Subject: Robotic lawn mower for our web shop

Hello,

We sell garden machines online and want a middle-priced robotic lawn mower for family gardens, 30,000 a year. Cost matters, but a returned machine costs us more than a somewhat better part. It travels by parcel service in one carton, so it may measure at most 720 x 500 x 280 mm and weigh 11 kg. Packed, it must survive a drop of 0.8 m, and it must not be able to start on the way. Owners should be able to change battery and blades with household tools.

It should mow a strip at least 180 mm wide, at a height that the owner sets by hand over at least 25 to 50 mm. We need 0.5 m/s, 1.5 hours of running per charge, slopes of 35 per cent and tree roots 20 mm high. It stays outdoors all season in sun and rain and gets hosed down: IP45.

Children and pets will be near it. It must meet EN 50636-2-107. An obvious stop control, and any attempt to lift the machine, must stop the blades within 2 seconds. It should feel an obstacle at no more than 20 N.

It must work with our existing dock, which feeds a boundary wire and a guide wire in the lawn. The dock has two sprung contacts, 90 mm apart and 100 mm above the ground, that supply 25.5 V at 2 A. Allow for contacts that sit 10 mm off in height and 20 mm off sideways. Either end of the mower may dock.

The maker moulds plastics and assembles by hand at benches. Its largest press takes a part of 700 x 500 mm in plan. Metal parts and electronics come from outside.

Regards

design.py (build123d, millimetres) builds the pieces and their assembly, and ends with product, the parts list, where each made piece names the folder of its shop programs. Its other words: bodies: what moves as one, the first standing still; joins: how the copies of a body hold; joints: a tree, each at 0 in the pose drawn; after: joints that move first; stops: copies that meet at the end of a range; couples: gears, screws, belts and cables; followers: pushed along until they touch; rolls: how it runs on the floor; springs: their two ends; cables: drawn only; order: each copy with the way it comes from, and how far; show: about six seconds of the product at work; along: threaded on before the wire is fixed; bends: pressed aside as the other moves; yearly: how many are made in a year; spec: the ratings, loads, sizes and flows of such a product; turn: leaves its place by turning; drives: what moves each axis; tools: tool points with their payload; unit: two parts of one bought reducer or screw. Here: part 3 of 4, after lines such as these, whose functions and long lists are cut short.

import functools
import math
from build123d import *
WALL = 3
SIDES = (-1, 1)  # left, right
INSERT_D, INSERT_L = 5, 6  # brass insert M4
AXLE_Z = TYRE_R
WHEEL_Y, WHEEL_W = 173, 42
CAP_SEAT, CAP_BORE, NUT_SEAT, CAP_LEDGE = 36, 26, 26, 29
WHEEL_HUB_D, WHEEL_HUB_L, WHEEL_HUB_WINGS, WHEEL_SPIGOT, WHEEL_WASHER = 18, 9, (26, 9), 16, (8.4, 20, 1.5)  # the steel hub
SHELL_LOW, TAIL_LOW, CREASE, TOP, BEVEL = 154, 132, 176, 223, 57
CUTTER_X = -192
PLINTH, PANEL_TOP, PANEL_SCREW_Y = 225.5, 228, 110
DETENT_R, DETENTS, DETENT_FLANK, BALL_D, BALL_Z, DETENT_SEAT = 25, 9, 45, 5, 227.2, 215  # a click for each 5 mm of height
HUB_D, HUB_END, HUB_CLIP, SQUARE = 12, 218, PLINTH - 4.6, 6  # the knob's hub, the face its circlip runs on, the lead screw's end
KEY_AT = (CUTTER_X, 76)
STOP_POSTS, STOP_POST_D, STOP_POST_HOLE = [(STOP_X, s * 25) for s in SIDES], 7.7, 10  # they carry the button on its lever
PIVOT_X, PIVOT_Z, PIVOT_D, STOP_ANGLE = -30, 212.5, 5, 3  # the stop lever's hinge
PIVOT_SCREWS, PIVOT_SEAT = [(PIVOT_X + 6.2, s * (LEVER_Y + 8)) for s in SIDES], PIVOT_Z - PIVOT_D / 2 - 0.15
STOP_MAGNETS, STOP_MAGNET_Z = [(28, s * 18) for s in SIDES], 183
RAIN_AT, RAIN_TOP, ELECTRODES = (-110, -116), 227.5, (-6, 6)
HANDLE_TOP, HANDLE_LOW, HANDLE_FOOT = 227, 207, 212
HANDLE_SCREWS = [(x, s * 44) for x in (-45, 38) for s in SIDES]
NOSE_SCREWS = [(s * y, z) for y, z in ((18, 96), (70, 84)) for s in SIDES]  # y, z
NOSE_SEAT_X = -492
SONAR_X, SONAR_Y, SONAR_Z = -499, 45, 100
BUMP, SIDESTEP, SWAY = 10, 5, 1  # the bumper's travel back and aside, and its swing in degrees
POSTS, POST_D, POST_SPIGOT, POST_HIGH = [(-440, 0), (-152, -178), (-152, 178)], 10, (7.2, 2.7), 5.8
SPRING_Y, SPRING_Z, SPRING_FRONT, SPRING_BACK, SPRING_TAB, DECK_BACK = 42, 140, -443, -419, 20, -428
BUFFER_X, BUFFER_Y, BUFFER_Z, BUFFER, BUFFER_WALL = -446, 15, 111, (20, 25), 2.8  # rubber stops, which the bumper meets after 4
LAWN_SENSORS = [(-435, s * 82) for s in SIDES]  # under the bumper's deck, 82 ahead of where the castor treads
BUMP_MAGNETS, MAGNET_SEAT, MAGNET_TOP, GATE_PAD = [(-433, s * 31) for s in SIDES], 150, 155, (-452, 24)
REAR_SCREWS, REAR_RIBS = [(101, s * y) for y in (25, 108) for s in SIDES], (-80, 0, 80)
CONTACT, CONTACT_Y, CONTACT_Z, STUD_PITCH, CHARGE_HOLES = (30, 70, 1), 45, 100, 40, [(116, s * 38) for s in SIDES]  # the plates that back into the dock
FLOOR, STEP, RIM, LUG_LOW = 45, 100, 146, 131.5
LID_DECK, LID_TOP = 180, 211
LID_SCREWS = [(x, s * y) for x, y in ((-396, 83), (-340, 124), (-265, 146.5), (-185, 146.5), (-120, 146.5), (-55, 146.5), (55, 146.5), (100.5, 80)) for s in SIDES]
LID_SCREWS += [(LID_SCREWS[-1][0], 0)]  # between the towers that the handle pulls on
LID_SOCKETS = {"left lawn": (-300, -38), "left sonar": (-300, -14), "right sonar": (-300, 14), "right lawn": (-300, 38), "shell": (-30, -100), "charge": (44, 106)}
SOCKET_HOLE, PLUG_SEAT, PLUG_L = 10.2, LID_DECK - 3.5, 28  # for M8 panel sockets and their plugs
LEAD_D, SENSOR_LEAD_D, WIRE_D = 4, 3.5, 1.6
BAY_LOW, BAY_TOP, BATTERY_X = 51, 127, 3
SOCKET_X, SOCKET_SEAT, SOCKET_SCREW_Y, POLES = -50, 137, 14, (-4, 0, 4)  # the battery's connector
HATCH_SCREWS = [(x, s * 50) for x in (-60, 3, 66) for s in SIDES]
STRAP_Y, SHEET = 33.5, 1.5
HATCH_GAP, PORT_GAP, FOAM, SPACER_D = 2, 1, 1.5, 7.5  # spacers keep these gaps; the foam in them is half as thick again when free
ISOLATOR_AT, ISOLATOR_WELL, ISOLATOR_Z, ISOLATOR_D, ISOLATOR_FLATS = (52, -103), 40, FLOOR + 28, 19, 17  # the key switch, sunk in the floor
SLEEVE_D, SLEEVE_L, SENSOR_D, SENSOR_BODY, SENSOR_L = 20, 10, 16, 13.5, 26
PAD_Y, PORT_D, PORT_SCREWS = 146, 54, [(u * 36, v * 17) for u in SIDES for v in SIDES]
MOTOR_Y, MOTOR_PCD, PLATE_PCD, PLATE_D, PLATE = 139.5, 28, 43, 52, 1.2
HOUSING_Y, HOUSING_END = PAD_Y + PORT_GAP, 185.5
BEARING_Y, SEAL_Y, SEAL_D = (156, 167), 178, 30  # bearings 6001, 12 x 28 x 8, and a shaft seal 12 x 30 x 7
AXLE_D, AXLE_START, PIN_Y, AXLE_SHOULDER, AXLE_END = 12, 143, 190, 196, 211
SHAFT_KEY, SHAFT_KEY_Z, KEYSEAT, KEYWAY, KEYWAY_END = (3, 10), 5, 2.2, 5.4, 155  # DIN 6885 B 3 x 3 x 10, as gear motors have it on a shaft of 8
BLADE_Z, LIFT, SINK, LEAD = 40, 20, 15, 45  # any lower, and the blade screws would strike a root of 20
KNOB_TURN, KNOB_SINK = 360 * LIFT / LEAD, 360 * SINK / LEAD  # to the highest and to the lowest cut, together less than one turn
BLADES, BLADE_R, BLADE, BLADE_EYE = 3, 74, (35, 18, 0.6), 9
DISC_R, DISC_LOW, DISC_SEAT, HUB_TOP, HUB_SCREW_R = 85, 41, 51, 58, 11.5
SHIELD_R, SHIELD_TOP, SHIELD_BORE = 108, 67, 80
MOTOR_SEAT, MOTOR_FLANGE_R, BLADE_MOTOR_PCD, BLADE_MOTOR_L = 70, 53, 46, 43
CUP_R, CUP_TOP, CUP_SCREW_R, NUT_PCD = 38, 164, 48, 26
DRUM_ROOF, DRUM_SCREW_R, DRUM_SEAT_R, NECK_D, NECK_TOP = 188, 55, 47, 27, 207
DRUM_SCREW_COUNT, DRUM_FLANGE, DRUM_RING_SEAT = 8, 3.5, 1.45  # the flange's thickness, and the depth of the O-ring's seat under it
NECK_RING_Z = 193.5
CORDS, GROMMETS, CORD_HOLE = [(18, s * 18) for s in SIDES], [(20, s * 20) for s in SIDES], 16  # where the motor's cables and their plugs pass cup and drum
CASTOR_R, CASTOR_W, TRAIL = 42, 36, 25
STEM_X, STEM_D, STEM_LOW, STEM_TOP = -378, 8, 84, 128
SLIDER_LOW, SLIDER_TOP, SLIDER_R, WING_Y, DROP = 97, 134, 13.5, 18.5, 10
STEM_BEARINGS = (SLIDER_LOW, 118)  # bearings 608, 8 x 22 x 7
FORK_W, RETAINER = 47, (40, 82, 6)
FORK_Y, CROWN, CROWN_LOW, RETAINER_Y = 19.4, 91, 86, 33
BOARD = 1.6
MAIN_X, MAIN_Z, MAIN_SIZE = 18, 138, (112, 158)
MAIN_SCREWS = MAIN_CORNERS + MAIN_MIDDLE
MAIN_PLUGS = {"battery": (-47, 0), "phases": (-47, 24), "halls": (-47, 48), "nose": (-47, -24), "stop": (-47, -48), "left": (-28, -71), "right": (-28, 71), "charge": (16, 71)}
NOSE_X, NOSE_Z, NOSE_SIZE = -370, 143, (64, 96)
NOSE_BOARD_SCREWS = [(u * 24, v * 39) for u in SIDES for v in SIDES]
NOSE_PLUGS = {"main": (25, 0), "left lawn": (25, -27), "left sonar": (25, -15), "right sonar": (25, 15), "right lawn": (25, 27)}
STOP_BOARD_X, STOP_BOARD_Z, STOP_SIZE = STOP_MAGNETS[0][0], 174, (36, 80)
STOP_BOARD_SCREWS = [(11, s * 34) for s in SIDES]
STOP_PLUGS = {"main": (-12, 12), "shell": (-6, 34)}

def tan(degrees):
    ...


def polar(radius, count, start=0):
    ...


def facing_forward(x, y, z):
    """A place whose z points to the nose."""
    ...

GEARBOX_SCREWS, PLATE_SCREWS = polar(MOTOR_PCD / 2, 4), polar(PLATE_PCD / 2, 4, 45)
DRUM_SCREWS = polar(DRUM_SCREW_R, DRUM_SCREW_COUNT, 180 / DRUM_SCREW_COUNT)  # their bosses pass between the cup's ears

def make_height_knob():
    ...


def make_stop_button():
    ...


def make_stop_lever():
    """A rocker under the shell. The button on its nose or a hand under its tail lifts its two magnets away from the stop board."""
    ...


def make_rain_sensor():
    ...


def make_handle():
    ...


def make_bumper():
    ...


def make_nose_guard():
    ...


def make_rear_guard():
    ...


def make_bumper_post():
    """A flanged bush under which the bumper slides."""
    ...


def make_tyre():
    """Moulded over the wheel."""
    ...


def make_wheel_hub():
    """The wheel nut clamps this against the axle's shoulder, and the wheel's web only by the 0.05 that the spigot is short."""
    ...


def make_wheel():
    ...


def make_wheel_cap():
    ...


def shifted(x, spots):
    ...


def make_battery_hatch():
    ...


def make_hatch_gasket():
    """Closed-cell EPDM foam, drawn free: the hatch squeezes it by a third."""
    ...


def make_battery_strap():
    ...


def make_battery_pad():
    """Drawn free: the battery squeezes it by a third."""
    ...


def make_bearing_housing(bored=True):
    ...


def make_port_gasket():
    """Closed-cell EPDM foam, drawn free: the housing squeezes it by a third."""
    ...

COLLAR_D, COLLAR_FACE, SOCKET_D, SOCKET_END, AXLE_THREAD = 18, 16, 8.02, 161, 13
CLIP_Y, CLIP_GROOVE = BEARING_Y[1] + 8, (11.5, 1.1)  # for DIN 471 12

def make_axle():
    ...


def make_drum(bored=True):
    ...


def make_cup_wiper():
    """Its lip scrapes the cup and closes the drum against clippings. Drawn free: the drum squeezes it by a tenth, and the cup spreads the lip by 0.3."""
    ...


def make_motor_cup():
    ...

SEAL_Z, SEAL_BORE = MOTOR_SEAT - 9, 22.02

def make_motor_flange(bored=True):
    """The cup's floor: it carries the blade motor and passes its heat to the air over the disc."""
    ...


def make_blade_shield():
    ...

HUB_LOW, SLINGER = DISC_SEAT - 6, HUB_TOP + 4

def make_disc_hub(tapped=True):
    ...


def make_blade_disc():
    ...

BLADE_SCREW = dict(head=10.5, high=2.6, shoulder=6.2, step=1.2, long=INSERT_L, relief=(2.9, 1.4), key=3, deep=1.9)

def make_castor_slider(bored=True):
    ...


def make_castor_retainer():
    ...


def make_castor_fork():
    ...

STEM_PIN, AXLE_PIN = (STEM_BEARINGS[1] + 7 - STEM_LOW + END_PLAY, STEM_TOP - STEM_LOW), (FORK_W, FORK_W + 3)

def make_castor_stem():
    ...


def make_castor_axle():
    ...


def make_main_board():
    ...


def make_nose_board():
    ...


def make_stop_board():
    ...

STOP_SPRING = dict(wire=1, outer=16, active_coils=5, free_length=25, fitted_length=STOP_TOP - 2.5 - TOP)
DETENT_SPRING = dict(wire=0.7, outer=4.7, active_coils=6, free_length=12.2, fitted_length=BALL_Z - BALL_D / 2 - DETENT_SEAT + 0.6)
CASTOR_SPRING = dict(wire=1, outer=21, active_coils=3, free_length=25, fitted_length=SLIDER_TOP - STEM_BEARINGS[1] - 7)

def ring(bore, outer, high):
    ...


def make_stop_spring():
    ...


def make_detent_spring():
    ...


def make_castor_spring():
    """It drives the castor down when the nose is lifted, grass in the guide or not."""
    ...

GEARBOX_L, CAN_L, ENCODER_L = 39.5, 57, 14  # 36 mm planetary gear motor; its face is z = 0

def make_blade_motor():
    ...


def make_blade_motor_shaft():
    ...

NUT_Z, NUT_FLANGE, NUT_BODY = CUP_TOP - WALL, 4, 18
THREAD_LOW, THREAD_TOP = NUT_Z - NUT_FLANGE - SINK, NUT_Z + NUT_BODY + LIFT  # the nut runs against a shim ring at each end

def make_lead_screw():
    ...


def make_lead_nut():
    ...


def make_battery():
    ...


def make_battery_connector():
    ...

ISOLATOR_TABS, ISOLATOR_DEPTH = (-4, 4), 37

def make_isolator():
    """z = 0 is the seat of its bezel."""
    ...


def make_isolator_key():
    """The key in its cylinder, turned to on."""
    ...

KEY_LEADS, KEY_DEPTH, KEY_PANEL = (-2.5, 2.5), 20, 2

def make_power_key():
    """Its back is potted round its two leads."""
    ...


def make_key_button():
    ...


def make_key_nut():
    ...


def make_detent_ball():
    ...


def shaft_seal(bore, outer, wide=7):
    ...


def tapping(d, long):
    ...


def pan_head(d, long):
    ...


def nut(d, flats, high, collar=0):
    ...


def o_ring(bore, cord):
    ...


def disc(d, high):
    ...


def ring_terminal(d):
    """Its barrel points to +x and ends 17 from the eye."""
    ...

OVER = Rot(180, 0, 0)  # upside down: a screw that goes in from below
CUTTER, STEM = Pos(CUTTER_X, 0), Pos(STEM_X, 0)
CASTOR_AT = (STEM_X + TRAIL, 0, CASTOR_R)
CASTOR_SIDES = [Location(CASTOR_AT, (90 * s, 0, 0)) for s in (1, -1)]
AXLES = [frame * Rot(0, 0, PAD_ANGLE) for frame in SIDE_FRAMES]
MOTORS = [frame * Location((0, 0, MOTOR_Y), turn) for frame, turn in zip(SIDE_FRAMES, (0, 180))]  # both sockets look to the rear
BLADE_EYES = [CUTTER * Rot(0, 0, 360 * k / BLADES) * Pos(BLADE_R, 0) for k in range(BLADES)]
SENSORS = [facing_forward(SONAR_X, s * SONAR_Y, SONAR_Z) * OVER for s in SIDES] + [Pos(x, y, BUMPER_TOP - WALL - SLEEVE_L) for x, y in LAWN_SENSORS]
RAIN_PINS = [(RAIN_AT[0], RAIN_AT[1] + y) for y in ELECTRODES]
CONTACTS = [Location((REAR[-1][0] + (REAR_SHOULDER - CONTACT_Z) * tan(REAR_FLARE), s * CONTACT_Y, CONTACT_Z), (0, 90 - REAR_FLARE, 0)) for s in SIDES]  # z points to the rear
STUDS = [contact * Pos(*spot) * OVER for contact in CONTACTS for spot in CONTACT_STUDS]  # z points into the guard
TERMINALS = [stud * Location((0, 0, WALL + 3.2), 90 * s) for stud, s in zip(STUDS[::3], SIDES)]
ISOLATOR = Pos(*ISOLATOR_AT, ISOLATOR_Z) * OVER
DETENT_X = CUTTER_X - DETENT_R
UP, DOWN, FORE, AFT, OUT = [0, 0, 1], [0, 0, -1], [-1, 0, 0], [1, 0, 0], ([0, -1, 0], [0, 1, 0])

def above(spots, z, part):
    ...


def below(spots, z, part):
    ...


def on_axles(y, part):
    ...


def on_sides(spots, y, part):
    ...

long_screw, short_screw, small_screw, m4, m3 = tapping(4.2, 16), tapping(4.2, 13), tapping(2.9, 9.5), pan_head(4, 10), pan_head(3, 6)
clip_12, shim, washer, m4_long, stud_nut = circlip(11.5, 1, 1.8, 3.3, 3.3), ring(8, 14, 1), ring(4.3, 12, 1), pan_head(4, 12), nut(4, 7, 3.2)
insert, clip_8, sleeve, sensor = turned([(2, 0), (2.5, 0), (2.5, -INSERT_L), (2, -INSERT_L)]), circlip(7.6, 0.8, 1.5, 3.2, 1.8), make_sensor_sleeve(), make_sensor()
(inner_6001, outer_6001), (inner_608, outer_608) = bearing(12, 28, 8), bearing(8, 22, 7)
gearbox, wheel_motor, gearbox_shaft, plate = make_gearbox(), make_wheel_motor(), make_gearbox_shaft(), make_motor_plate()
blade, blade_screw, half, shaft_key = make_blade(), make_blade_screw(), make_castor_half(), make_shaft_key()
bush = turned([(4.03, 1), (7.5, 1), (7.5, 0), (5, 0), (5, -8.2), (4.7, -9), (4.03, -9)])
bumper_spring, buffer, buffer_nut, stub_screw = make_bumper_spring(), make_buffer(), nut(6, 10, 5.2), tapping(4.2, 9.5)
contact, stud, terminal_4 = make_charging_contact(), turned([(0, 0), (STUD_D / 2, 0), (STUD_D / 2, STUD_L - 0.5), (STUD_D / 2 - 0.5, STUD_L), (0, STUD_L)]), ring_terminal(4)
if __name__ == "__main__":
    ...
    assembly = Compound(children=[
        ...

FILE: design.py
        Pos(*KEY_AT, PANEL_TOP) * make_power_key(),  # Power key-1
        Pos(*KEY_AT, PANEL_TOP) * make_key_button(),  # Key button-1
        Pos(*KEY_AT, PLINTH + KEY_PANEL) * make_key_nut(),  # Key nut-1
        Pos(DETENT_X, 0, DETENT_SEAT) * make_detent_spring(),  # Detent spring-1
        Pos(DETENT_X, 0, BALL_Z) * make_detent_ball(),  # Detent ball-1
        Pos(CUTTER_X, 0, PLINTH - 1.3) * o_ring(HUB_D, 2),  # Knob O-ring-1
        CUTTER * make_height_knob(),  # Height knob-1
        Pos(CUTTER_X, 0, HUB_CLIP) * OVER * clip_12,  # Knob circlip-1
        Pos() * make_stop_button(),  # Stop button-1
        Pos() * make_stop_lever(),  # Stop lever-1
        *above(STOP_MAGNETS, STOP_MAGNET_Z, disc(10, 5)),  # Stop magnet
        *above(STOP_POSTS, TOP, make_stop_spring()),  # Stop spring
        *below(STOP_POSTS, TOP - 2 * WALL, short_screw),  # Stop screw
        *below(PIVOT_SCREWS, PIVOT_SEAT, ring(5.3, 15, 1)),  # Stop washer
        *below(PIVOT_SCREWS, PIVOT_SEAT - 1, stub_screw),  # Pivot screw
        Pos(*RAIN_AT) * make_rain_sensor(),  # Rain sensor-1
        *above(RAIN_PINS, RAIN_TOP, pan_head(3, 12)),  # Electrode
        *below(RAIN_PINS, TOP - WALL, Rot(0, 0, 180) * ring_terminal(3)),  # Electrode terminal
        *below(RAIN_PINS, TOP - WALL - 0.8, nut(3, 5.5, 2.4)),  # Electrode nut
        Pos() * make_handle(),  # Handle-1
        *below(HANDLE_SCREWS, HANDLE_FOOT - WALL, short_screw),  # Handle screw
        Pos() * make_bumper(),  # Bumper-1
        Pos() * make_nose_guard(),  # Nose guard-1
        *[facing_forward(NOSE_SEAT_X - WALL, y, z) * long_screw for y, z in NOSE_SCREWS],  # Nose screw
        *[place * sleeve for place in SENSORS],  # Sensor sleeve
        *[place * sensor for place in SENSORS[:2]],  # Sonar
        *[place * sensor for place in SENSORS[2:]],  # Lawn sensor
        *above(BUMP_MAGNETS, MAGNET_SEAT, ring(10, 20, 5)),  # Bump magnet
        *above(BUMP_MAGNETS, MAGNET_TOP, washer),  # Magnet washer
        *above(BUMP_MAGNETS, MAGNET_TOP + 1, stub_screw),  # Magnet screw
        *[facing_forward(SPRING_BACK, s * SPRING_Y, SPRING_Z) * bumper_spring for s in SIDES],  # Bumper spring
        *[facing_forward(BUFFER_X, s * BUFFER_Y, BUFFER_Z) * buffer for s in SIDES],  # Buffer
        *[facing_forward(BUFFER_X + BUFFER_WALL + 0.02, s * BUFFER_Y, BUFFER_Z) * OVER * buffer_nut for s in SIDES],  # Buffer nut
        *above(POSTS, RIM, make_bumper_post()),  # Bumper post
        *above(POSTS, RIM + POST_HIGH, tapping(4.2, 19)),  # Post screw
        Pos() * make_rear_guard(),  # Rear guard-1
        *below(REAR_SCREWS, LUG_LOW - WALL, short_screw),  # Rear screw
        Pos(SOCKET_X, 0) * make_battery(),  # Battery-1
        Pos(SOCKET_X, 0) * make_battery_connector(),  # Battery connector-1
        *above([(SOCKET_X, s * SOCKET_SCREW_Y) for s in SIDES], SOCKET_SEAT + 2, small_screw),  # Connector screw
        Pos(BATTERY_X + 10, 0, BAY_TOP - WALL) * make_battery_pad(),  # Battery pad-1
        Pos(BATTERY_X, 0, BAY_LOW - SHEET) * make_battery_strap(),  # Battery strap-1
        *below([(BATTERY_X, s * STRAP_Y) for s in SIDES], BAY_LOW - SHEET, short_screw),  # Strap screw
        *below(HATCH_SCREWS, FLOOR, insert),  # Hatch insert
        Pos(0, 0, FLOOR - FOAM * HATCH_GAP) * make_hatch_gasket(),  # Hatch gasket-1
        Pos() * make_battery_hatch(),  # Battery hatch-1
        *below(HATCH_SCREWS, FLOOR - HATCH_GAP - WALL, m4_long),  # Hatch screw
        *[place * contact for place in CONTACTS],  # Charging contact
        *[place * Pos(0, 0, -CONTACT[2]) * stud for place in STUDS],  # Charging stud
        *[place * Pos(0, 0, WALL) * stud_nut for place in STUDS],  # Stud nut
        *[place * terminal_4 for place in TERMINALS],  # Stud terminal
        *[place * Pos(0, 0, 0.8) * stud_nut for place in TERMINALS],  # Stud nut
        ISOLATOR * make_isolator(),  # Isolator-1
        ISOLATOR * make_isolator_key(),  # Isolator key-1
        Pos(*ISOLATOR_AT, ISOLATOR_Z + 0.6) * o_ring(ISOLATOR_D, 1.5),  # Isolator O-ring-1
        Pos(*ISOLATOR_AT, ISOLATOR_Z + WALL) * nut(ISOLATOR_D, 24, 3),  # Isolator nut-1
        *[place * gearbox for place in MOTORS],  # Gearbox
        *[place * wheel_motor for place in MOTORS],  # Wheel motor
        *on_axles(MOTOR_Y, gearbox_shaft),  # Gearbox shaft
        *on_sides([(0, 0)], MOTOR_Y, plate),  # Motor plate
        *on_sides(GEARBOX_SCREWS, MOTOR_Y + PLATE, m3),  # Gearbox screw
        *on_sides(PLATE_SCREWS, MOTOR_Y, OVER * small_screw),  # Plate screw
        *on_sides([(0, 0)], 0, make_bearing_housing()),  # Bearing housing
        *on_sides([(0, 0)], PAD_Y, make_port_gasket()),  # Port gasket
        *on_sides(PORT_SCREWS, HOUSING_Y + WALL, short_screw),  # Port screw
        *[copy for y in BEARING_Y for copy in on_axles(y, outer_6001)],  # Axle bearing outer
        *[copy for y in BEARING_Y for copy in on_axles(y, inner_6001)],  # Axle bearing inner
        *on_axles(SEAL_Y + 7, OVER * shaft_seal(AXLE_D, SEAL_D)),  # Axle seal
        *on_axles(0, make_axle()),  # Axle
        *on_axles(MOTOR_Y + SHAFT_KEY_Z + SHAFT_KEY[1] / 2, Location((KEYSEAT, 0, 0), (0, 90, 0)) * shaft_key),  # Shaft key
        *on_axles(BEARING_Y[0] + 8, ring(AXLE_D + 0.1, COLLAR_FACE, BEARING_Y[1] - BEARING_Y[0] - 8)),  # Bearing spacer
        *on_axles(CLIP_Y, clip_12),  # Axle circlip
        *on_axles(PIN_Y, Location((-12, 0, 0), (0, 90, 0)) * disc(4, 24)),  # Drive pin
        *on_axles(WHEEL_Y, make_wheel()),  # Wheel
        *on_axles(WHEEL_Y, make_tyre()),  # Tyre
        *on_axles(0, make_wheel_hub()),  # Wheel hub
        *on_axles(WHEEL_Y + NUT_SEAT, ring(*WHEEL_WASHER)),  # Wheel washer
        *on_axles(WHEEL_Y + NUT_SEAT + WHEEL_WASHER[2], nut(8, 13, 6.8, 2.4)),  # Wheel nut
        *on_axles(WHEEL_Y, make_wheel_cap()),  # Wheel cap
        CUTTER * make_drum(),  # Drum-1
        CUTTER * make_cup_wiper(),  # Cup wiper-1
        Pos(CUTTER_X, 0, STEP + WALL - DRUM_RING_SEAT / 2) * o_ring(95, 2),  # Drum O-ring-1
        Pos(CUTTER_X, 0, NECK_RING_Z) * o_ring(NECK_D, 2),  # Neck O-ring-1
        *above(shifted(CUTTER_X, DRUM_SCREWS), STEP + WALL + DRUM_FLANGE, short_screw),  # Drum screw
        Pos(CUTTER_X, 0, NECK_TOP - 7) * outer_608,  # Screw bearing outer-1
        Pos(CUTTER_X, 0, NECK_TOP - 7) * inner_608,  # Screw bearing inner-1
        CUTTER * make_lead_screw(),  # Lead screw-1
        CUTTER * make_lead_nut(),  # Lead nut-1
        *[Pos(CUTTER_X, 0, z) * shim for z in (THREAD_TOP, THREAD_LOW - 1)],  # Stop ring
        *[Pos(CUTTER_X, 0, z) * clip_8 for z in (NECK_TOP, THREAD_LOW - 1.8)],  # Screw circlip
        *above(shifted(CUTTER_X, polar(NUT_PCD / 2, 3)), CUP_TOP, pan_head(3, 8)),  # Nut screw
        CUTTER * make_motor_cup(),  # Motor cup-1
        *below(shifted(CUTTER_X, polar(CUP_SCREW_R, 4, 45)), MOTOR_SEAT, insert),  # Cup insert
        *below(shifted(CUTTER_X, polar(CUP_SCREW_R, 4, 45)), SHIELD_TOP - WALL, m4_long),  # Cup screw
        CUTTER * make_motor_flange(),  # Motor flange-1
        CUTTER * make_blade_shield(),  # Blade shield-1
        Pos(CUTTER_X, 0, SEAL_Z) * shaft_seal(8, 22),  # Blade shaft seal-1
        CUTTER * make_blade_motor(),  # Blade motor-1
        CUTTER * make_blade_motor_shaft(),  # Blade motor shaft-1
        *below(shifted(CUTTER_X, polar(BLADE_MOTOR_PCD / 2, 4)), SHIELD_TOP, m4),  # Blade motor screw
        CUTTER * make_disc_hub(),  # Disc hub-1
        *below([(CUTTER_X, 0)], HUB_LOW, m4),  # Hub screw
        CUTTER * make_blade_disc(),  # Blade disc-1
        *below(shifted(CUTTER_X, polar(HUB_SCREW_R, BLADES, 60)), DISC_SEAT - WALL, m4),  # Disc screw
        *[eye * Pos(0, 0, DISC_LOW) * OVER * insert for eye in BLADE_EYES],  # Disc insert
        *[eye * Pos(0, 0, BLADE_Z - 0.1) * blade for eye in BLADE_EYES],  # Blade
        *[eye * Pos(0, 0, DISC_LOW) * OVER * blade_screw for eye in BLADE_EYES],  # Blade screw
        STEM * make_castor_slider(),  # Castor slider-1
        *above([(STEM_X, s * WING_Y) for s in SIDES], SLIDER_TOP - 3.2, disc(6, 3)),  # Lift magnet
        Pos(STEM_X, 0, STEM_BEARINGS[1] + 7) * make_castor_spring(),  # Castor spring-1
        *[Pos(STEM_X, 0, z) * outer_608 for z in STEM_BEARINGS],  # Stem bearing outer
        *[Pos(STEM_X, 0, z) * inner_608 for z in STEM_BEARINGS],  # Stem bearing inner
        Pos(STEM_X, 0, STEP - SHEET) * make_castor_retainer(),  # Castor retainer-1
        *below([(STEM_X, s * RETAINER_Y) for s in SIDES], STEP - SHEET, short_screw),  # Retainer screw
        STEM * make_castor_fork(),  # Castor fork-1
        Pos(STEM_X, 0, STEM_LOW) * make_castor_stem(),  # Castor stem-1
        Pos(STEM_X, 0, STEM_LOW + STEM_PIN[0]) * clip_8,  # Castor circlip-1
        CASTOR_SIDES[0] * Pos(0, 0, -FORK_W / 2) * make_castor_axle(),  # Castor axle-1
        CASTOR_SIDES[0] * Pos(0, 0, FORK_W / 2) * clip_8,  # Castor circlip-2
        *[place * half for place in CASTOR_SIDES],  # Castor half
        *[place * Pos(0, 0, CASTOR_W / 2) * bush for place in CASTOR_SIDES],  # Castor bush
        Pos(MAIN_X, 0, MAIN_Z) * make_main_board(),  # Main board-1
        *above(shifted(MAIN_X, MAIN_SCREWS), MAIN_Z + BOARD, small_screw),  # Main board screw
        Pos(NOSE_X, 0, NOSE_Z) * make_nose_board(),  # Nose board-1
        *above(shifted(NOSE_X, NOSE_BOARD_SCREWS), NOSE_Z + BOARD, small_screw),  # Nose board screw
        Pos(STOP_BOARD_X, 0, STOP_BOARD_Z) * OVER * make_stop_board(),  # Stop board-1
        *below(shifted(STOP_BOARD_X, STOP_BOARD_SCREWS), STOP_BOARD_Z - BOARD, small_screw),  # Stop board screw
    ])


# ---------------------------------------------------------------- Product


def made(name, material, finish, **more):
    return {name: {"folder": name.lower().replace(" ", "_"), "material": material, "finish": finish, **more}}


def bought(what, *names, **more):
    return {name: {"bought": what, **more} for name in names}

def tapped(d, pitch, spots, z0, z1, male=False):
    return [{"male": male, "d": d, "pitch": pitch, "from": [x, y, z0], "to": [x, y, z1]} for x, y in spots]


def n(name, *numbers):
    """Copies by number; n("Pin", 1, 4) is Pin-1 to Pin-4."""
    return [f"{name}-{k}" for k in range(numbers[0], numbers[-1] + 1)]


def first(*names):
    return [f"{name}-1" for name in names]


def put(copies, way=None, travel=30):
    return {"put": copies, "from": way, "travel": travel} if way else {"put": copies}


def group(name, *steps):
    return {"group": name, "steps": list(steps)}


def way(body, radius, *corners):
    """Points of a cable along straight runs between the corners, with bends of that radius."""
    spots = [Vector(*c) for c in corners]
    runs = [(b - a).normalized() for a, b in zip(spots, spots[1:])]
    marks = [(spots[0], runs[0])]
    for spot, come, go in zip(spots[1:], runs, runs[1:]):
        reach = radius * tan(come.get_angle(go) / 2)
        marks += [(spot - come * reach, come), (spot + (go - come).normalized() * (math.hypot(radius, reach) - radius), (come + go).normalized()), (spot + go * reach, go)]
    marks.append((spots[-1], runs[-1]))
    marks = [m for m, before in zip(marks, [None, *marks]) if not before or (m[0] - before[0]).length > 1]
    return [[body, [round(v, 1) for v in spot], [round(v, 3) for v in run]] for spot, run in marks]


def cable(d, colour, *legs):
    return {"d": d, "finish": f"{colour} rubber", "through": [point for leg in legs for point in leg]}


def main_plug(name, z=MAIN_Z + BOARD, aside=0):
    return MAIN_X + MAIN_PLUGS[name][0], MAIN_PLUGS[name][1] + aside, z


def nose_plug(name, z=NOSE_Z + BOARD):
    return NOSE_X + NOSE_PLUGS[name][0], NOSE_PLUGS[name][1], z


def stop_plug(name, dx=0, dy=0):
    """Its plugs lie flat under the board; dx and dy lead away from them."""
    return STOP_BOARD_X + STOP_PLUGS[name][0] + dx, dy - STOP_PLUGS[name][1], STOP_BOARD_Z - BOARD - 2.4


def lid_plug(name, z=PLUG_SEAT + PLUG_L, dx=0, dy=0):
    return LID_SOCKETS[name][0] + dx, LID_SOCKETS[name][1] + dy, z


def lid_socket(name, z=LID_DECK - 15):
    return lid_plug(name, z)


def shell_wire(k, *corners):
    """One of the four wires from the shell to its plug. They are long enough for the shell to be lifted 120 and the plug undone."""
    dx, dy = polar(1.2, 4, 45)[k]
    lane = corners[-1][2]
    return cable(WIRE_D, "white", way("chassis", 6, *corners, lid_plug("shell", lane, -18, dy), lid_plug("shell", 213 + dx, -18, dy), lid_plug("shell", 213 + dx, dx, dy), lid_plug("shell", dx=dx, dy=dy)))


def sensor_lead(name, start, *corners):
    """From a sensor on the bumper over the lid to its plug."""
    return cable(SENSOR_LEAD_D, "black", start, way("chassis", 10.5, *corners, lid_plug(name, 196, -42), lid_plug(name, 215.5, -16), lid_plug(name, 215.5), lid_plug(name)))


def sensor_tail(name):
    """From the lid's socket to the nose board, in a loop that lets the lid rise 110."""
    x, y, _ = nose_plug(name)
    return cable(3, "black", way("chassis", 9, lid_socket(name), lid_socket(name, 110), (x + 19, y, 110), (x + 19, y, LANE_Z), nose_plug(name, LANE_Z), nose_plug(name)))


def charge_wire(k, colour):
    """From a contact's terminal up through the rear guard's deck to its plug."""
    (x, y), aside = CHARGE_HOLES[k], 1.1 * SIDES[k]
    start, lane, deck = (TERMINALS[k] * Pos(17, 0, 2.1)).position, LID_SOCKETS["charge"][1] + aside, LUG_LOW + 8 - 2 * aside
    under = [start, (start.X, y, start.Z), (x, y, start.Z + 10), (x, y, deck)]
    return cable(2, colour, way("chassis", 6, *under, (x, lane, deck), (x - 8, lane, 170), lid_plug("charge", 212, 14, aside), lid_plug("charge", 212, dy=aside), lid_plug("charge", dy=aside)))


def battery_wire(colour, y):
    return cable(2.5, colour, way("chassis", 8, (SOCKET_X, y, SOCKET_SEAT + 5), (SOCKET_X, y, LANE_Z), main_plug("battery", LANE_Z, y), main_plug("battery", aside=y)))


def isolator_wire(k, *corners):
    x, y, lane = ISOLATOR_AT[0] + ISOLATOR_TABS[k], ISOLATOR_AT[1], corners[0][2]
    return cable(2.5, "red", way("chassis", 7.5, (x, y, ISOLATOR_Z + ISOLATOR_DEPTH), (x, y, 135), (x - 20, corners[0][1], lane), *corners))


def cutter_cable(name, k):
    """From the blade motor in a slack turn round the lead screw, out through the drum's roof, to the main board."""
    (x, y), top = CORDS[k], MOTOR_SEAT + BLADE_MOTOR_L + 2
    coil = [["cutter carrier", [CUTTER_X + x, y, top], UP]]
    for step in range(5):
        u, v, _ = Vector(x, y).rotate(Axis.Z, 30 + 75 * step)
        coil.append(["cutter carrier", [round(CUTTER_X + u, 1), round(v, 1), top + 15 + 4.5 * step], [round(-v, 1), round(u, 1), 4]])
    coil.append(["cutter carrier", [CUTTER_X + x, y, CUP_TOP - 1], UP])
    (x, y), roof, lane = shifted(CUTTER_X, GROMMETS)[k], LID_TOP - 5.2, (164, 171)[k]
    tail = [(-140, y, roof), (-140, y, lane), (-110, y, lane), (-60, MAIN_PLUGS[name][1], lane)]
    return coil + way("chassis", 12.5, (x, y, DRUM_ROOF - 2), (x, y, roof), *tail, main_plug(name, lane), main_plug(name))


def drive_unit(k):
    """Each bearing is pressed by the ring that grips, the outer one by both at once; the gear motor slides in last."""
    out, back = OUT[k - 1], OUT[2 - k]
    radial = [round(v, 4) for v in Plane(AXLES[k - 1]).x_dir]
    rings = lambda j: [f"Axle bearing outer-{j}", f"Axle bearing inner-{j}"]
    return [
        group(f"axle {k}", put([f"Axle-{k}"]), put(rings(k), out, 70)),
        group(f"motor {k}", put([f"Gearbox-{k}", f"Wheel motor-{k}", f"Gearbox shaft-{k}"]), put([f"Shaft key-{k}"], radial), put([f"Motor plate-{k}"], out), put(n("Gearbox screw", 4 * k - 3, 4 * k), out)),
        group(f"drive {k}", put([f"Bearing housing-{k}"]), put([f"@axle {k}"], back, 80), put([f"Bearing spacer-{k}"], out, 60), put(rings(k + 2), out, 60),
              put([f"Axle circlip-{k}"], out, 40), put([f"Axle seal-{k}"], out, 40), put([f"Drive pin-{k}"], radial),
              put([f"@motor {k}"], back, 40), put(n("Plate screw", 4 * k - 3, 4 * k), back, 130), put([f"Port gasket-{k}"], back, 130)),
        put([f"@drive {k}"], out, 180), put(n("Port screw", 4 * k - 3, 4 * k), out)]


def wheel_unit(k):
    out = OUT[k - 1]
    return [group(f"wheel {k}", put([f"Wheel-{k}"]), put([f"Tyre-{k}"], out, 50), put([f"Wheel hub-{k}"], OUT[2 - k], 40)),
            put([f"@wheel {k}"], out, 60), put([f"Wheel washer-{k}"], out), put([f"Wheel nut-{k}"], out), put([f"Wheel cap-{k}"], out)]


def hinge(name, on, moves, spot, axis, **more):
    return {"name": name, "type": "hinge", "on": on, "moves": moves, "at": list(spot), "axis": axis, **more}


def slide(name, on, moves, spot, axis, span, **more):
    return {**hinge(name, on, moves, spot, axis, range=span, **more), "type": "slide"}


def pairs(how, ones, others):
    return [[one, other, how] for one, other in zip(ones, others if len(others) > 1 else others * len(ones))]


GREY, BLACK, GLOSS, DARK = "#85868e plastic", "#232325 plastic", "#0c0c0d plastic", "#303034 plastic"
GEAR_MOTOR = "36 mm brushed gear motor with planetary gearbox, keyed shaft, encoder and side socket, 24 V, 60 rpm, 3 N m"
BLADE_MOTOR = "brushless motor 57 mm, 18 V, 60 W, 2800 rpm, Hall sensors, two ball bearings, sealed to IP65, with leads"
LEAD_SCREW = "high-helix lead screw 12 x 45, nine starts, with flanged brass nut, ends machined"
PUSH_BUTTON = "panel push button 12 mm, momentary, flush, IP67, potted with two leads, 2 A"
KEY_SWITCH = "panel key switch 19 mm, on and off, key comes out at off, IP65, 10 A at 30 V"
M8_SOCKET = "sealed panel socket M8 A with its nut, 4 pins, for a hole of 10.2, IP67, 30 V, 3 A"
PACK = "lithium-ion battery pack 6S2P 18650, 21.6 V 4.4 Ah, with protection board, thermistor and keyed case"
AXLE_BEARING, SMALL_BEARING = "sealed ball bearing 6001-2RS, 12 x 28 x 8", "sealed stainless ball bearing S608-2RS, 8 x 22 x 7"
RING, STAINLESS_RING = {"material": "bearing steel 100Cr6", "finish": "hardened steel"}, {"material": "stainless steel 420", "finish": "hardened stainless steel"}
STAINLESS = {"material": "stainless steel 304", "finish": "stainless steel"}
WHEEL_SIDES = ("left", "right")
OFF_GUARD, INTO_GUARD = ([round(s * v, 4) for v in Plane(CONTACTS[0]).z_dir] for s in (1, -1))
LANE_Z = 166  # height at which cables cross the boards

product = {
    "name": "Robotic lawn mower",
    "yearly": 30000,
    "pieces": {
        **made("Shell", "ASA", GREY), **made("Top panel", "ASA", BLACK), **made("Height knob", "PC", GLOSS), **made("Stop button", "ASA", "#e23a22 plastic"), **made("Stop lever", "PA6-GF30", BLACK),
        **made("Rain sensor", "ASA", GLOSS), **made("Handle", "PP-GF30", DARK), **made("Bumper", "PP", BLACK), **made("Nose guard", "PP", BLACK),
        **made("Rear guard", "PP", BLACK), **made("Bumper post", "acetal (POM)", BLACK), **made("Tub", "ABS", BLACK), **made("Lid", "ABS", BLACK),
        **made("Lid seal", "silicone", "white rubber"), **made("Battery hatch", "ABS", BLACK), **made("Hatch gasket", "foam", "black foam"),
        **made("Battery strap", "galvanised steel DX51D", "zinc steel"), **made("Battery pad", "foam", "dark grey foam"), **made("Sensor sleeve", "silicone", "black rubber"),
        **made("Charging contact", "stainless steel 304", "stainless steel"), **made("Cup wiper", "rubber EPDM", "black rubber"), **made("Wheel hub", "sintered stainless steel", "stainless steel"),
        **made("Bearing housing", "PA6-GF30", BLACK), **made("Port gasket", "foam", "black foam"), **made("Motor plate", "galvanised steel DX51D", "zinc steel"),
        **made("Axle", "stainless steel 303", "stainless steel", threads=tapped(8, 1.25, [(0, 0)], AXLE_END - AXLE_THREAD, AXLE_END, True)), **made("Wheel", "PA6-GF30", "#141615 plastic"), **made("Tyre", "TPU", "#f2621c plastic"), **made("Wheel cap", "ASA", GLOSS),
        **made("Drum", "ABS", BLACK), **made("Motor cup", "acetal (POM)", BLACK), **made("Motor flange", "aluminium A380", "aluminium"), **made("Blade shield", "PP-GF30", BLACK), **made("Disc hub", "zinc", "zinc", threads=tapped(4, 0.7, polar(HUB_SCREW_R, BLADES, 60), DISC_SEAT, HUB_TOP)),
        **made("Blade disc", "PA6-GF30", BLACK), **made("Blade", "stainless steel 420", "stainless steel"),
        **made("Blade screw", "stainless steel 304", "stainless steel", threads=tapped(4, 0.7, [(0, 0)], -BLADE_SCREW["relief"][1], -INSERT_L, True)),
        **made("Castor slider", "PA6-GF30", BLACK), **made("Castor retainer", "stainless steel 304", "stainless steel"), **made("Castor fork", "PA6-GF30", BLACK),
        **made("Castor stem", "stainless steel 304", "stainless steel"), **made("Castor axle", "stainless steel 304", "stainless steel"), **made("Castor half", "ASA", BLACK),
        **made("Bumper spring", "stainless steel 304", "stainless steel"), **made("Stop spring", "stainless steel 304", "stainless steel"), **made("Detent spring", "stainless steel 304", "stainless steel"),
        **made("Castor spring", "stainless steel 304", "stainless steel"),
        **made("Main board", "FR4", "green"), **made("Nose board", "FR4", "green"), **made("Stop board", "FR4", "green"),
        **bought(GEAR_MOTOR, "Gearbox", material="steel and zinc", finish="steel", grams=182, threads=tapped(3, 0.5, GEARBOX_SCREWS, 0, -7)),
        **bought(GEAR_MOTOR, "Wheel motor", material="zinc steel", finish="grey zinc steel", grams=227),
        **bought(GEAR_MOTOR, "Gearbox shaft", material="steel C45", finish="steel", grams=11),
        **bought(BLADE_MOTOR, "Blade motor", material="steel and aluminium", finish="aluminium", grams=497, threads=tapped(4, 0.7, polar(BLADE_MOTOR_PCD / 2, 4), MOTOR_SEAT, MOTOR_SEAT + 9)),
        **bought(BLADE_MOTOR, "Blade motor shaft", material="steel C45", finish="steel", grams=23, threads=tapped(4, 0.7, [(0, 0)], HUB_LOW + WALL, HUB_LOW + WALL + 9)),
        **bought(LEAD_SCREW, "Lead screw", material="stainless steel 304", finish="stainless steel", grams=58),
        **bought(LEAD_SCREW, "Lead nut", material="brass", finish="brass", grams=50, threads=tapped(3, 0.5, polar(NUT_PCD / 2, 3), NUT_Z, NUT_Z - NUT_FLANGE)),
        **bought(PACK, "Battery", material="cells in a plastic case", finish="#1f5fbf plastic", grams=650),
        **bought("three-way blade connector that mates with the pack, 15 A, with leads", "Battery connector", material="PA6 and tinned brass", finish=BLACK, grams=6),
        **bought("sealed ultrasonic range module 16 mm, 40 kHz, driver and echo amplifier built in, 5 V, 3.3 V serial output, with lead", "Sonar", material="aluminium", finish="black paint", grams=12),
        **bought("sealed optical vegetation module 16 mm, red and near infrared, amplifier built in, 5 V, 3.3 V serial output, with lead", "Lawn sensor", material="PC", finish=GLOSS, grams=8),
        **bought(M8_SOCKET, "Lid socket", material="brass, nickel plated", finish="nickel", grams=6.3, threads=[*tapped(10, 0.75, [(0, 0)], -12, 0, True), *tapped(8, 1, [(0, 0)], -4, 3)]),
        **bought(M8_SOCKET, "Socket nut", material="brass, nickel plated", finish="nickel", grams=1, threads=tapped(10, 0.75, [(0, 0)], 0, 2.5)),
        **bought("moulded M8 A plug, 4 pins, straight, IP67, 3 A", "Lead plug", material="PA6 and nickel brass", finish=BLACK, grams=4.5, threads=tapped(8, 1, [(0, 0)], 0, 6.5, True)),
        **bought(KEY_SWITCH, "Isolator", material="nickel brass", finish="nickel", grams=28, threads=tapped(ISOLATOR_D, 1, [(0, 0)], -22, 0, True)),
        **bought(KEY_SWITCH, "Isolator key", material="nickel brass", finish="nickel", grams=20),
        **bought(KEY_SWITCH, "Isolator nut", material="nickel brass", finish="nickel", grams=5.4, threads=tapped(ISOLATOR_D, 1, [(0, 0)], 0, 3)),
        **bought("rubber stop buffer 20 x 25, stud M6 x 18, 55 N/mm", "Buffer", material="rubber", finish="black rubber", grams=17, threads=tapped(6, 1, [(0, 0)], 0, -18, True)),
        **bought(PUSH_BUTTON, "Power key", material="stainless steel 304", finish="blackened stainless steel", grams=5, threads=tapped(12, 0.75, [(0, 0)], 0, -12, True)),
        **bought(PUSH_BUTTON, "Key button", material="stainless steel 304", finish="blackened stainless steel", grams=0.8),
        **bought(PUSH_BUTTON, "Key nut", material="nickel brass", finish="nickel", grams=1.1, threads=tapped(12, 0.75, [(0, 0)], -KEY_PANEL, -KEY_PANEL - 3)),
        **bought("ring magnet 20 x 10 x 5, magnetised along, neodymium, epoxy coated", "Bump magnet", material="neodymium magnet", finish="black paint", grams=8.8),
        **bought("bonded vent plug with membrane, IP67, for an 8 mm hole", "Vent plug", material="PA6", finish="white plastic", grams=0.5),
        **bought("slit sealing grommet, IP65, for a 16 mm hole in a 3 mm panel and a cable of 3.5 to 4.5 with its plug on", "Grommet", material="rubber EPDM", finish="black rubber", grams=1.8),
        **bought("radial lip seal 12 x 30 x 7, NBR, with dust lip", "Axle seal", material="rubber", finish="black rubber", grams=7),
        **bought("rotary shaft seal 8 x 22 x 7, type AS, nbr", "Blade shaft seal", material="rubber", finish="black rubber", grams=4),
        **bought("shaft circlip DIN 471 12 x 1, groove 11.5 x 1.1", "Axle circlip", "Knob circlip", material="stainless spring steel 301", finish="stainless steel", grams=0.5, flexible=True),
        **bought("shaft circlip DIN 471 8 x 0.8, groove 7.6 x 0.9", "Screw circlip", "Castor circlip", material="stainless spring steel 301", finish="stainless steel", grams=0.2, flexible=True),
        **bought("shim ring 8 x 14 x 1, stainless, DIN 988", "Stop ring", **STAINLESS, grams=0.8),
        **bought("flanged plain bush 8 x 10 x 10, flange 15, plastic", "Castor bush", material="filled pa6 with solid lubricant", finish="dark grey plastic", grams=0.55),
        **bought("large washer ISO7093 M4, 12 x 1, stainless", "Magnet washer", **STAINLESS, grams=0.8), **bought("large washer ISO7093 M5, 15 x 1, stainless", "Stop washer", **STAINLESS, grams=1.2),
        **bought("washer 8.4 x 20 x 1.5, stainless", "Wheel washer", **STAINLESS, grams=3), **bought("spacer ring 12 x 16 x 3, steel", "Bearing spacer", material="steel C45", finish="steel", grams=2),
        **bought("square-ended parallel key DIN6885 B 3 x 3 x 10, steel C45", "Shaft key", material="steel C45", finish="steel", grams=0.7),
        **bought("uninsulated ring tongue for M3 and 0.5 mm2 wire", "Electrode terminal", material="copper", finish="tin", grams=0.6),
        **bought("uninsulated ring tongue for M4 and 0.5 mm2 wire", "Stud terminal", material="copper", finish="tin", grams=0.8),
        **bought(AXLE_BEARING, "Axle bearing outer", **RING, grams=14), **bought(AXLE_BEARING, "Axle bearing inner", **RING, grams=7),
        **bought(SMALL_BEARING, "Screw bearing outer", "Stem bearing outer", **STAINLESS_RING, grams=8.5), **bought(SMALL_BEARING, "Screw bearing inner", "Stem bearing inner", **STAINLESS_RING, grams=3.5),
        # Fasteners outside the sealed chassis are stainless, but for the wheel nuts, which would gall on their axles.
        # The screws of gearbox, lead nut and cutter go in with thread locker, which isn't listed as a join
        **bought("TAPPING 4.2x19", "Post screw", **STAINLESS), **bought("TAPPING 4.2x16", "Lid screw", "Shell screw", "Nose screw", **STAINLESS),
        **bought("TAPPING 4.2x13", "Stop screw", "Handle screw", "Rear screw", "Port screw", "Retainer screw", **STAINLESS), **bought("TAPPING 4.2x9.5", "Magnet screw", "Pivot screw", **STAINLESS),
        **bought("TAPPING 4.2x13", "Strap screw", "Drum screw"), **bought("TAPPING 2.9x9.5", "Plate screw", "Connector screw", "Main board screw", "Nose board screw", "Stop board screw"),
        **bought("TAPPING 2.9x9.5", "Panel screw", material="stainless steel 304", finish="blackened stainless steel"),
        **bought("ISO7045 M4x12", "Hatch screw", "Cup screw", **STAINLESS), **bought("ISO7045 M4x10", "Blade motor screw", "Hub screw", "Disc screw", **STAINLESS),
        **bought("ISO7045 M3x6", "Gearbox screw"), **bought("ISO7045 M3x8", "Nut screw", **STAINLESS), **bought("ISO7045 M3x12", "Electrode", **STAINLESS),
        **bought("ISO4032 M3", "Electrode nut", **STAINLESS), **bought("ISO4032 M4", "Stud nut", **STAINLESS), **bought("STUD M4x16", "Charging stud", **STAINLESS_RING), **bought("ISO4032 M6", "Buffer nut", **STAINLESS),
        **bought("ISO7040 M8", "Wheel nut"), **bought("ISO2338 4x24", "Drive pin", **STAINLESS),
        **bought("INSERT M4x6", "Hatch insert", "Cup insert", "Disc insert"),
        **bought("ORING 12x2", "Knob O-ring"), **bought("ORING 95x2", "Drum O-ring"), **bought("ORING 27x2", "Neck O-ring"), **bought("ORING 19x1.5", "Isolator O-ring"),
        **bought("BALL 5", "Detent ball", finish="stainless steel"),
        **bought("MAGNET 6x3", "Lift magnet"), **bought("MAGNET 10x5", "Stop magnet"),  # south pole toward the board; one that is reversed or missing stops the mower
    },
    "bodies": {
        "chassis": ["Tub-1"],
        **{f"{side} wheel": [*(f"{name}-{k}" for name in ("Gearbox shaft", "Shaft key", "Axle", "Bearing spacer", "Axle circlip", "Drive pin", "Wheel hub", "Wheel", "Tyre", "Wheel washer", "Wheel nut", "Wheel cap", "Axle bearing inner")), f"Axle bearing inner-{k + 2}"]
           for k, side in enumerate(WHEEL_SIDES, 1)},
        "knob": [*first("Height knob", "Knob circlip", "Lead screw", "Screw bearing inner"), *n("Stop ring", 1, 2), *n("Screw circlip", 1, 2)],
        "key button": ["Key button-1"],
        "isolator key": ["Isolator key-1"],
        "detent": ["Detent ball-1"],
        "cutter carrier": [*first("Motor cup", "Lead nut", "Motor flange", "Blade shield", "Blade shaft seal", "Blade motor"), *n("Nut screw", 1, 3), *n("Cup insert", 1, 4), *n("Cup screw", 1, 4), *n("Blade motor screw", 1, 4)],
        "disc": [*first("Blade motor shaft", "Disc hub", "Hub screw", "Blade disc"), *n("Disc screw", 1, BLADES), *n("Disc insert", 1, BLADES), *n("Blade screw", 1, BLADES)],
        **{f"blade {k}": [f"Blade-{k}"] for k in range(1, BLADES + 1)},
        "castor slider": ["Castor slider-1", *n("Lift magnet", 1, 2), *n("Stem bearing outer", 1, 2)],
        "castor fork": [*first("Castor fork", "Castor stem", "Castor axle"), *n("Castor circlip", 1, 2), *n("Stem bearing inner", 1, 2)],
        "castor wheel": [*n("Castor half", 1, 2), *n("Castor bush", 1, 2)],
        "bumper": [*first("Bumper", "Nose guard"), *n("Nose screw", 1, 4), *n("Sensor sleeve", 1, 4), *n("Sonar", 1, 2), *n("Lawn sensor", 1, 2), *n("Bump magnet", 1, 2), *n("Magnet washer", 1, 2), *n("Magnet screw", 1, 2)],
        "stop button": [*first("Stop button", "Stop lever"), *n("Stop magnet", 1, 2), *n("Stop screw", 1, 2)],
    },
    "joins": [
        # The knurled inserts are melted in, not pressed cold
        *pairs("press", n("Hatch insert", 1, 6), ["Tub-1"]), *pairs("press", n("Cup insert", 1, 4), ["Motor cup-1"]), *pairs("press", n("Disc insert", 1, BLADES), ["Blade disc-1"]),
        *pairs("press", n("Axle bearing outer", 1, 4) + n("Axle seal", 1, 2), n("Bearing housing", 1, 2) * 3),
        *pairs("press", n("Axle bearing inner", 1, 4) + n("Drive pin", 1, 2), n("Axle", 1, 2) * 3), *pairs("snap", n("Axle circlip", 1, 2), n("Axle", 1, 2)),
        *pairs("overmould", n("Tyre", 1, 2), n("Wheel", 1, 2)), *pairs("snap", n("Wheel cap", 1, 2), n("Wheel", 1, 2)),
        *pairs("press", n("Sensor sleeve", 1, 4), ["Nose guard-1"] * 2 + ["Bumper-1"] * 2), *pairs("press", n("Sonar", 1, 2) + n("Lawn sensor", 1, 2), n("Sensor sleeve", 1, 4)),
        *pairs("snap", n("Grommet", 1, 2), ["Drum-1"]), ["Cup wiper-1", "Drum-1", "press"], *pairs("press", n("Wheel hub", 1, 2), n("Wheel", 1, 2)), *pairs("press", n("Shaft key", 1, 2), n("Gearbox shaft", 1, 2)),
        *pairs("press", n("Charging stud", 1, 4), sorted(n("Charging contact", 1, 2) * 2)),  # self-clinching; the sheet that flows under their heads isn't drawn
        *pairs("snap", n("Screw circlip", 1, 2), ["Lead screw-1"]), ["Knob circlip-1", "Height knob-1", "snap"],
        *pairs("snap", n("Castor circlip", 1, 2), first("Castor stem", "Castor axle")),
        *pairs("press", n("Stem bearing outer", 1, 2), ["Castor slider-1"]), *pairs("press", n("Stem bearing inner", 1, 2) + ["Castor fork-1"], ["Castor stem-1"]),
        *pairs("press", n("Castor bush", 1, 2), n("Castor half", 1, 2)),
        ["Castor half-1", "Castor half-2", "weld"],  # on a hot plate; the melted rim isn't drawn
        ["Screw bearing outer-1", "Drum-1", "press"], ["Blade shaft seal-1", "Motor flange-1", "press"],
        *pairs("glue", n("Stop magnet", 1, 2), ["Stop lever-1"]), *pairs("glue", n("Lift magnet", 1, 2), ["Castor slider-1"]),
        ["Vent plug-1", "Lid-1", "glue"], ["Battery pad-1", "Tub-1", "glue"],
    ],
    "joints": [
        *(hinge(f"{side} wheel", "chassis", f"{side} wheel", (0, s * BEARING_Y[1], AXLE_Z), [0, -1, 0]) for s, side in zip(SIDES, WHEEL_SIDES)),
        # The lead screw doesn't lock itself: the cutter's weight turns it with 70 N mm. The detent holds 250 N mm before friction; wiper and O-ring brake it between clicks
        hinge("height knob", "chassis", "knob", (CUTTER_X, 0, NECK_TOP), UP, range=[-KNOB_TURN, KNOB_SINK], holds_by=first("Detent ball", "Height knob")),
        slide("detent", "chassis", "detent", (DETENT_X, 0, BALL_Z), UP, [-1.4, 0]),
        slide("cutting height", "chassis", "cutter carrier", (CUTTER_X, 0, NUT_Z), UP, [-SINK, LIFT]),
        hinge("blade disc", "cutter carrier", "disc", (CUTTER_X, 0, SHIELD_TOP), UP),
        *(hinge(f"blade {k}", "disc", f"blade {k}", (eye * Pos(0, 0, BLADE_Z)).position, UP) for k, eye in enumerate(BLADE_EYES, 1)),
        slide("castor lift", "chassis", "castor slider", (STEM_X, 0, SLIDER_TOP), UP, [-DROP, 0], holds_by="load", lifted=True),
        hinge("castor swivel", "castor slider", "castor fork", (STEM_X, 0, SLIDER_LOW), UP),
        hinge("castor wheel", "castor fork", "castor wheel", CASTOR_AT, [0, -1, 0]),
        # A blow from any side drives it back in its V slots, and that is sensed after 2.5, at 10 N head on. The buffers take the 1.7 J of full speed in 5.4 more, at 590 N
        {"name": "bumper", "type": "turn-slide", "on": "chassis", "moves": "bumper", "at": [*POSTS[0], RIM], "axis": AFT, "about": UP, "range": {"slide": [0, BUMP], "turn": [-SWAY, SWAY]}, "after": {"bumper.slide": BUMP - 1.5}},
        hinge("stop button", "chassis", "stop button", (PIVOT_X, 0, PIVOT_Z), [0, -1, 0], range=[0, STOP_ANGLE]),  # it trips half way, at 7 to 13 N wherever the cap is pressed
        slide("power key", "chassis", "key button", (*KEY_AT, PANEL_TOP), UP, [-1.5, 0]),
        hinge("isolator", "chassis", "isolator key", (*ISOLATOR_AT, ISOLATOR_Z), UP, range=[0, 90], holds_by=first("Isolator", "Isolator key")),
    ],
    "stops": [
        {"joint": "cutting height", "at": LIFT, "between": first("Lead nut", "Stop ring")}, {"joint": "cutting height", "at": -SINK, "between": ["Lead nut-1", "Stop ring-2"]},
        {"joint": "castor lift", "at": 0, "between": first("Castor slider", "Tub")}, {"joint": "castor lift", "at": -DROP, "between": first("Castor slider", "Castor retainer")},
        *({"joint": "bumper.slide", "at": end, "between": first("Bumper", "Bumper post")} for end in (0, BUMP)),
        {"joint": "stop button", "at": 0, "between": first("Stop lever", "Shell")}, {"joint": "stop button", "at": STOP_ANGLE, "between": first("Stop button", "Shell")},
    ],
    "couples": [{"follows": "cutting height", "drive": "height knob", "ratio": -LEAD / 360, "between": first("Lead nut", "Lead screw"), "starts": 9, "unit": True}],
    "followers": [{"joint": "detent", "between": first("Detent ball", "Height knob"), "toward": 1}],
    "bends": [[buffer, "Bumper-1"] for buffer in n("Buffer", 1, 2)],
    "springs": [
        *({"copy": f"Bumper spring-{k}", "from": ["chassis", [SPRING_BACK, s * SPRING_Y, SPRING_Z]], "to": ["bumper", [SPRING_FRONT, s * SPRING_Y, SPRING_Z]]} for k, s in enumerate(SIDES, 1)),
        *({"copy": f"Stop spring-{k}", "from": ["chassis", [x, y, TOP]], "to": ["stop button", [x, y, TOP + STOP_SPRING["fitted_length"]]]} for k, (x, y) in enumerate(STOP_POSTS, 1)),
        {"copy": "Castor spring-1", "from": ["chassis", [STEM_X, 0, SLIDER_TOP]], "to": ["castor slider", [STEM_X, 0, SLIDER_TOP - CASTOR_SPRING["fitted_length"]]]},
        {"copy": "Detent spring-1", "from": ["chassis", [DETENT_X, 0, DETENT_SEAT]], "to": ["detent", [DETENT_X, 0, DETENT_SEAT + DETENT_SPRING["fitted_length"]]]},
    ],
    "drives": [
        *({"joint": f"{side} wheel", "by": [f"Gearbox-{k}", f"Gearbox shaft-{k}"], "rated": 3, "peak": 6, "speed": 312} for k, side in enumerate(WHEEL_SIDES, 1)),
        {"joint": "blade disc", "by": first("Blade motor", "Blade motor shaft"), "rated": 0.2, "peak": 0.4, "speed": 16800},
    ],
    "tools": [{"on": "Blade disc-1", "at": [CUTTER_X, 0, BLADE_Z], "payload_kg": 0}],
    "rolls": {"along": FORE, "wheels": [["left wheel", "Tyre-1"], ["right wheel", "Tyre-2"], ["castor wheel", *n("Castor half", 1, 2)]]},
    # Rails. Battery 21.6 V (18 to 25.2), through the isolator and a 10 A fuse: wheel bridges 2 x 1 A (2.1 A limit), cutter bridges 4 A (8 for a second), and the 5 V converter.
    # 5 V, 1 A, from that converter: sonars, lawn sensors, the cutter's Hall sensors, buzzer. 3.3 V, 0.5 A, from 5 V: controller, encoders, the stop board, inertial sensor.
    # The power key or the dock starts the converter and the controller holds it on; switched off, the pack gives 0.5 mA, and nothing with the isolator's key out.
    # Charge: 25.5 V, 2 A from the dock's charger through the two contacts, a diode, and a FET that the controller closes only while the pack's thermistor and voltage allow.
    # Wheel motors and encoders: a DRV8871 each, one six-core cable each. Blade motor: three BTN8982 half bridges, a phase cable and a Hall cable.
    # Stop button and handle: two channels on the stop board, each with its own magnet, Hall sensor, threshold and comparator, which must pull its line low for the mower to run.
    # Either line high (pressed, a magnet or the shell gone, a core open) or the watchdog clears a latch; the gates then short all three motors until the power key is pressed.
    # Castor lift: one channel to the controller, and a second on a core of its own, which shorts the blade motor through the same gates.
    # Boundary and guide wire (laid in the lawn, and fed by the dock): two coils on the nose board. The mower follows the wire home and backs its contacts into the dock.
    # Bump, lift, coils, sonars and lawn sensors: nose board, one cable to the main board. Rain sensor and power key: stop board, one cable to the main board.
    # Every lead from bumper, shell and rear guard ends in a sealed plug on the lid.
    "cables": [
        battery_wire("yellow", POLES[1]), battery_wire("black", POLES[2]),
        isolator_wire(0, (SOCKET_X, -118, 150), (SOCKET_X, POLES[0], 150), (SOCKET_X, POLES[0], SOCKET_SEAT + 5)),
        isolator_wire(1, (-44, -123, 154), (-44, -18, 154), main_plug("battery", LANE_Z - 4, POLES[0]), main_plug("battery", aside=POLES[0])),
        *(cable(4, "grey", way("chassis", 12.5, (19, s * (MOTOR_Y - GEARBOX_L - CAN_L - ENCODER_L / 2), AXLE_Z), (36, s * 36, AXLE_Z), (36, s * 87, AXLE_Z), (36, s * 87, 156), main_plug(side, 156), main_plug(side)))
          for s, side in zip(SIDES, WHEEL_SIDES)),
        cable(LEAD_D, "black", cutter_cable("phases", 0)),
        cable(LEAD_D, "blue", cutter_cable("halls", 1)),
        charge_wire(0, "red"), charge_wire(1, "black"),
        cable(4, "red", way("chassis", 12, lid_socket("charge"), lid_socket("charge", 100), (72, 98, 100), (72, 98, 161), main_plug("charge", 161), main_plug("charge"))),
        cable(5, "grey", way("chassis", 15.5, nose_plug("main"), nose_plug("main", 172), (-280, 0, 172), (-238, -72, 172), (-110, -72, 172), (-62, -24, 172), main_plug("nose", 172), main_plug("nose"))),
        cable(3.5, "white", way("chassis", 11, stop_plug("main"), stop_plug("main", -106), (-90, -12, 125), (-62, -48, 125), (-62, -48, 162), main_plug("stop", 162), main_plug("stop"))),
        cable(3, "white", way("chassis", 9, lid_socket("shell"), lid_socket("shell", 146), (4, -100, 146), stop_plug("shell", dy=-40), stop_plug("shell"))),
        *(sensor_lead(f"{side} sonar", [["bumper", [SONAR_X + SENSOR_L, s * SONAR_Y, SONAR_Z], AFT]], (-458, s * SONAR_Y, SONAR_Z), (-422, s * 64, SONAR_Z), (-422, s * 64, 178), (-400, s * 40, 196))
          for s, side in zip(SIDES, WHEEL_SIDES)),
        *(sensor_lead(f"{side} lawn", [["bumper", list((place * Pos(0, 0, SENSOR_L)).position), UP]], (x + 9, y, 176), (-400, y, 197)) for side, place, (x, y) in zip(WHEEL_SIDES, SENSORS[2:], LAWN_SENSORS)),
        *(sensor_tail(f"{side} {sensor}") for side in WHEEL_SIDES for sensor in ("sonar", "lawn")),
        *(shell_wire(k + 2, (x - 17, y, TOP - 5), (x - 50, y, TOP - 5), (x - 50, y, 196 + 2 * k)) for k, (x, y) in enumerate(RAIN_PINS)),
        *(shell_wire(k, (KEY_AT[0], KEY_AT[1] + y, PANEL_TOP - KEY_DEPTH), (KEY_AT[0], KEY_AT[1] + y, 194 + 2 * k), (-121, KEY_AT[1] + y, 194 + 2 * k), (-121, -94, 194 + 2 * k)) for k, y in enumerate(KEY_LEADS)),
    ],
    "order": [
        put(["Tub-1"]), put(n("Hatch insert", 1, 6), DOWN), put(["Battery pad-1"], DOWN, 100),
        put(["Isolator O-ring-1"], DOWN, 40), put(first("Isolator", "Isolator key"), DOWN, 80), put(["Isolator nut-1"], UP, 80),
        put(n("Buffer nut", 1, 2), DOWN), put(n("Buffer", 1, 2), FORE),
        put(["Battery connector-1"], UP, 40), put(n("Connector screw", 1, 2), UP),
        *drive_unit(1), *drive_unit(2),
        group("drum", put(["Drum-1"]), put(first("Screw bearing outer", "Screw bearing inner"), UP), put(["Cup wiper-1"], DOWN), put(["Neck O-ring-1"], UP, 40)),
        put(["Drum O-ring-1"], UP, 60), put(["@drum"], UP, 60), put(n("Drum screw", 1, DRUM_SCREW_COUNT), UP),
        group("blade motor", put(["Motor flange-1"]), put(["Blade shaft seal-1"], UP), put(first("Blade motor", "Blade motor shaft"), UP, 40), put(n("Blade motor screw", 1, 4), DOWN)),
        group("cutter", put(["Motor cup-1"]), put(n("Cup insert", 1, 4), DOWN), put(first("Lead screw", "Lead nut"), DOWN, 180), put(n("Nut screw", 1, 3), UP),
              put(["Stop ring-2"], DOWN, 80), put(["Screw circlip-2"], DOWN, 80), put(["Stop ring-1"], UP, 50), put(["@blade motor"], DOWN, 60), put(["Blade shield-1"], DOWN), put(n("Cup screw", 1, 4), DOWN)),
        put(["@cutter"], DOWN, 210), put(["Screw circlip-1"], UP, 40), put(n("Grommet", 1, 2), UP),
        group("castor wheel", put(["Castor half-1"]), put(["Castor half-2"], OUT[1]), put(["Castor bush-1"], OUT[0]), put(["Castor bush-2"], OUT[1])),
        group("slider", put(["Castor slider-1"]), put(first("Stem bearing outer", "Stem bearing inner"), DOWN), put(["Stem bearing outer-2", "Stem bearing inner-2"], UP), put(n("Lift magnet", 1, 2), UP), put(["Castor retainer-1"], DOWN)),
        group("castor", put(["Castor fork-1"]), put(["Castor stem-1"], DOWN, 110), put(["@slider"], UP, 50), put(["Castor circlip-1"], UP), put(["@castor wheel"], DOWN, 70), put(["Castor axle-1"], OUT[1], 60), put(["Castor circlip-2"], OUT[0]), put(["Castor spring-1"], UP)),
        put(["@castor"], DOWN, 100), put(n("Retainer screw", 1, 2), DOWN),
        put(["Main board-1"], UP), put(n("Main board screw", 1, len(MAIN_SCREWS)), UP), put(["Nose board-1"], UP), put(n("Nose board screw", 1, 4), UP),
        group("lid", put(["Lid-1"]), put(n("Lid socket", 1, len(LID_SOCKETS)), UP), put(n("Socket nut", 1, len(LID_SOCKETS)), DOWN, 50), put(["Vent plug-1"], UP), put(["Stop board-1"], DOWN, 70), put(n("Stop board screw", 1, 2), DOWN, 70)),
        put(["Lid seal-1"], UP), put(["@lid"], UP, 110), put(n("Lid screw", 1, len(LID_SCREWS)), UP),
        put(["Battery-1"], DOWN, 100), put(["Battery strap-1"], DOWN), put(n("Strap screw", 1, 2), DOWN), put(["Hatch gasket-1"], DOWN), put(["Battery hatch-1"], DOWN), put(n("Hatch screw", 1, 6), DOWN),
        group("nose", put(["Nose guard-1"]), put(n("Sensor sleeve", 1, 2), FORE), put(n("Sonar", 1, 2), FORE)),
        group("bumper", put(["Bumper-1"]), put(n("Bump magnet", 1, 2), UP), put(n("Magnet washer", 1, 2), UP), put(n("Magnet screw", 1, 2), UP),
              put(n("Sensor sleeve", 3, 4), DOWN, 100), put(n("Lawn sensor", 1, 2), DOWN, 120), put(["@nose"], FORE, 60), put(n("Nose screw", 1, 4), FORE)),
        put(n("Bumper spring", 1, 2), UP), put(["@bumper"], UP, 200), put(n("Bumper post", 1, 3), UP), put(n("Post screw", 1, 3), UP),
        *(group(f"contact {k}", put([f"Charging contact-{k}"]), put(n("Charging stud", 2 * k - 1, 2 * k), OFF_GUARD)) for k in (1, 2)),
        group("guard", put(["Rear guard-1"]), put(["@contact 1"], OFF_GUARD), put(["@contact 2"], OFF_GUARD), put(n("Stud nut", 1, 4), INTO_GUARD), put(n("Stud terminal", 1, 2), INTO_GUARD), put(n("Stud nut", 5, 6), INTO_GUARD)),
        put(["@guard"], DOWN, 100), put(n("Rear screw", 1, 4), DOWN, 100),
        group("panel", put(["Top panel-1"]), put(first("Power key", "Key button"), UP), put(["Key nut-1"], DOWN)),
        group("lever", put(["Stop lever-1"]), put(n("Stop magnet", 1, 2), UP, 50)),
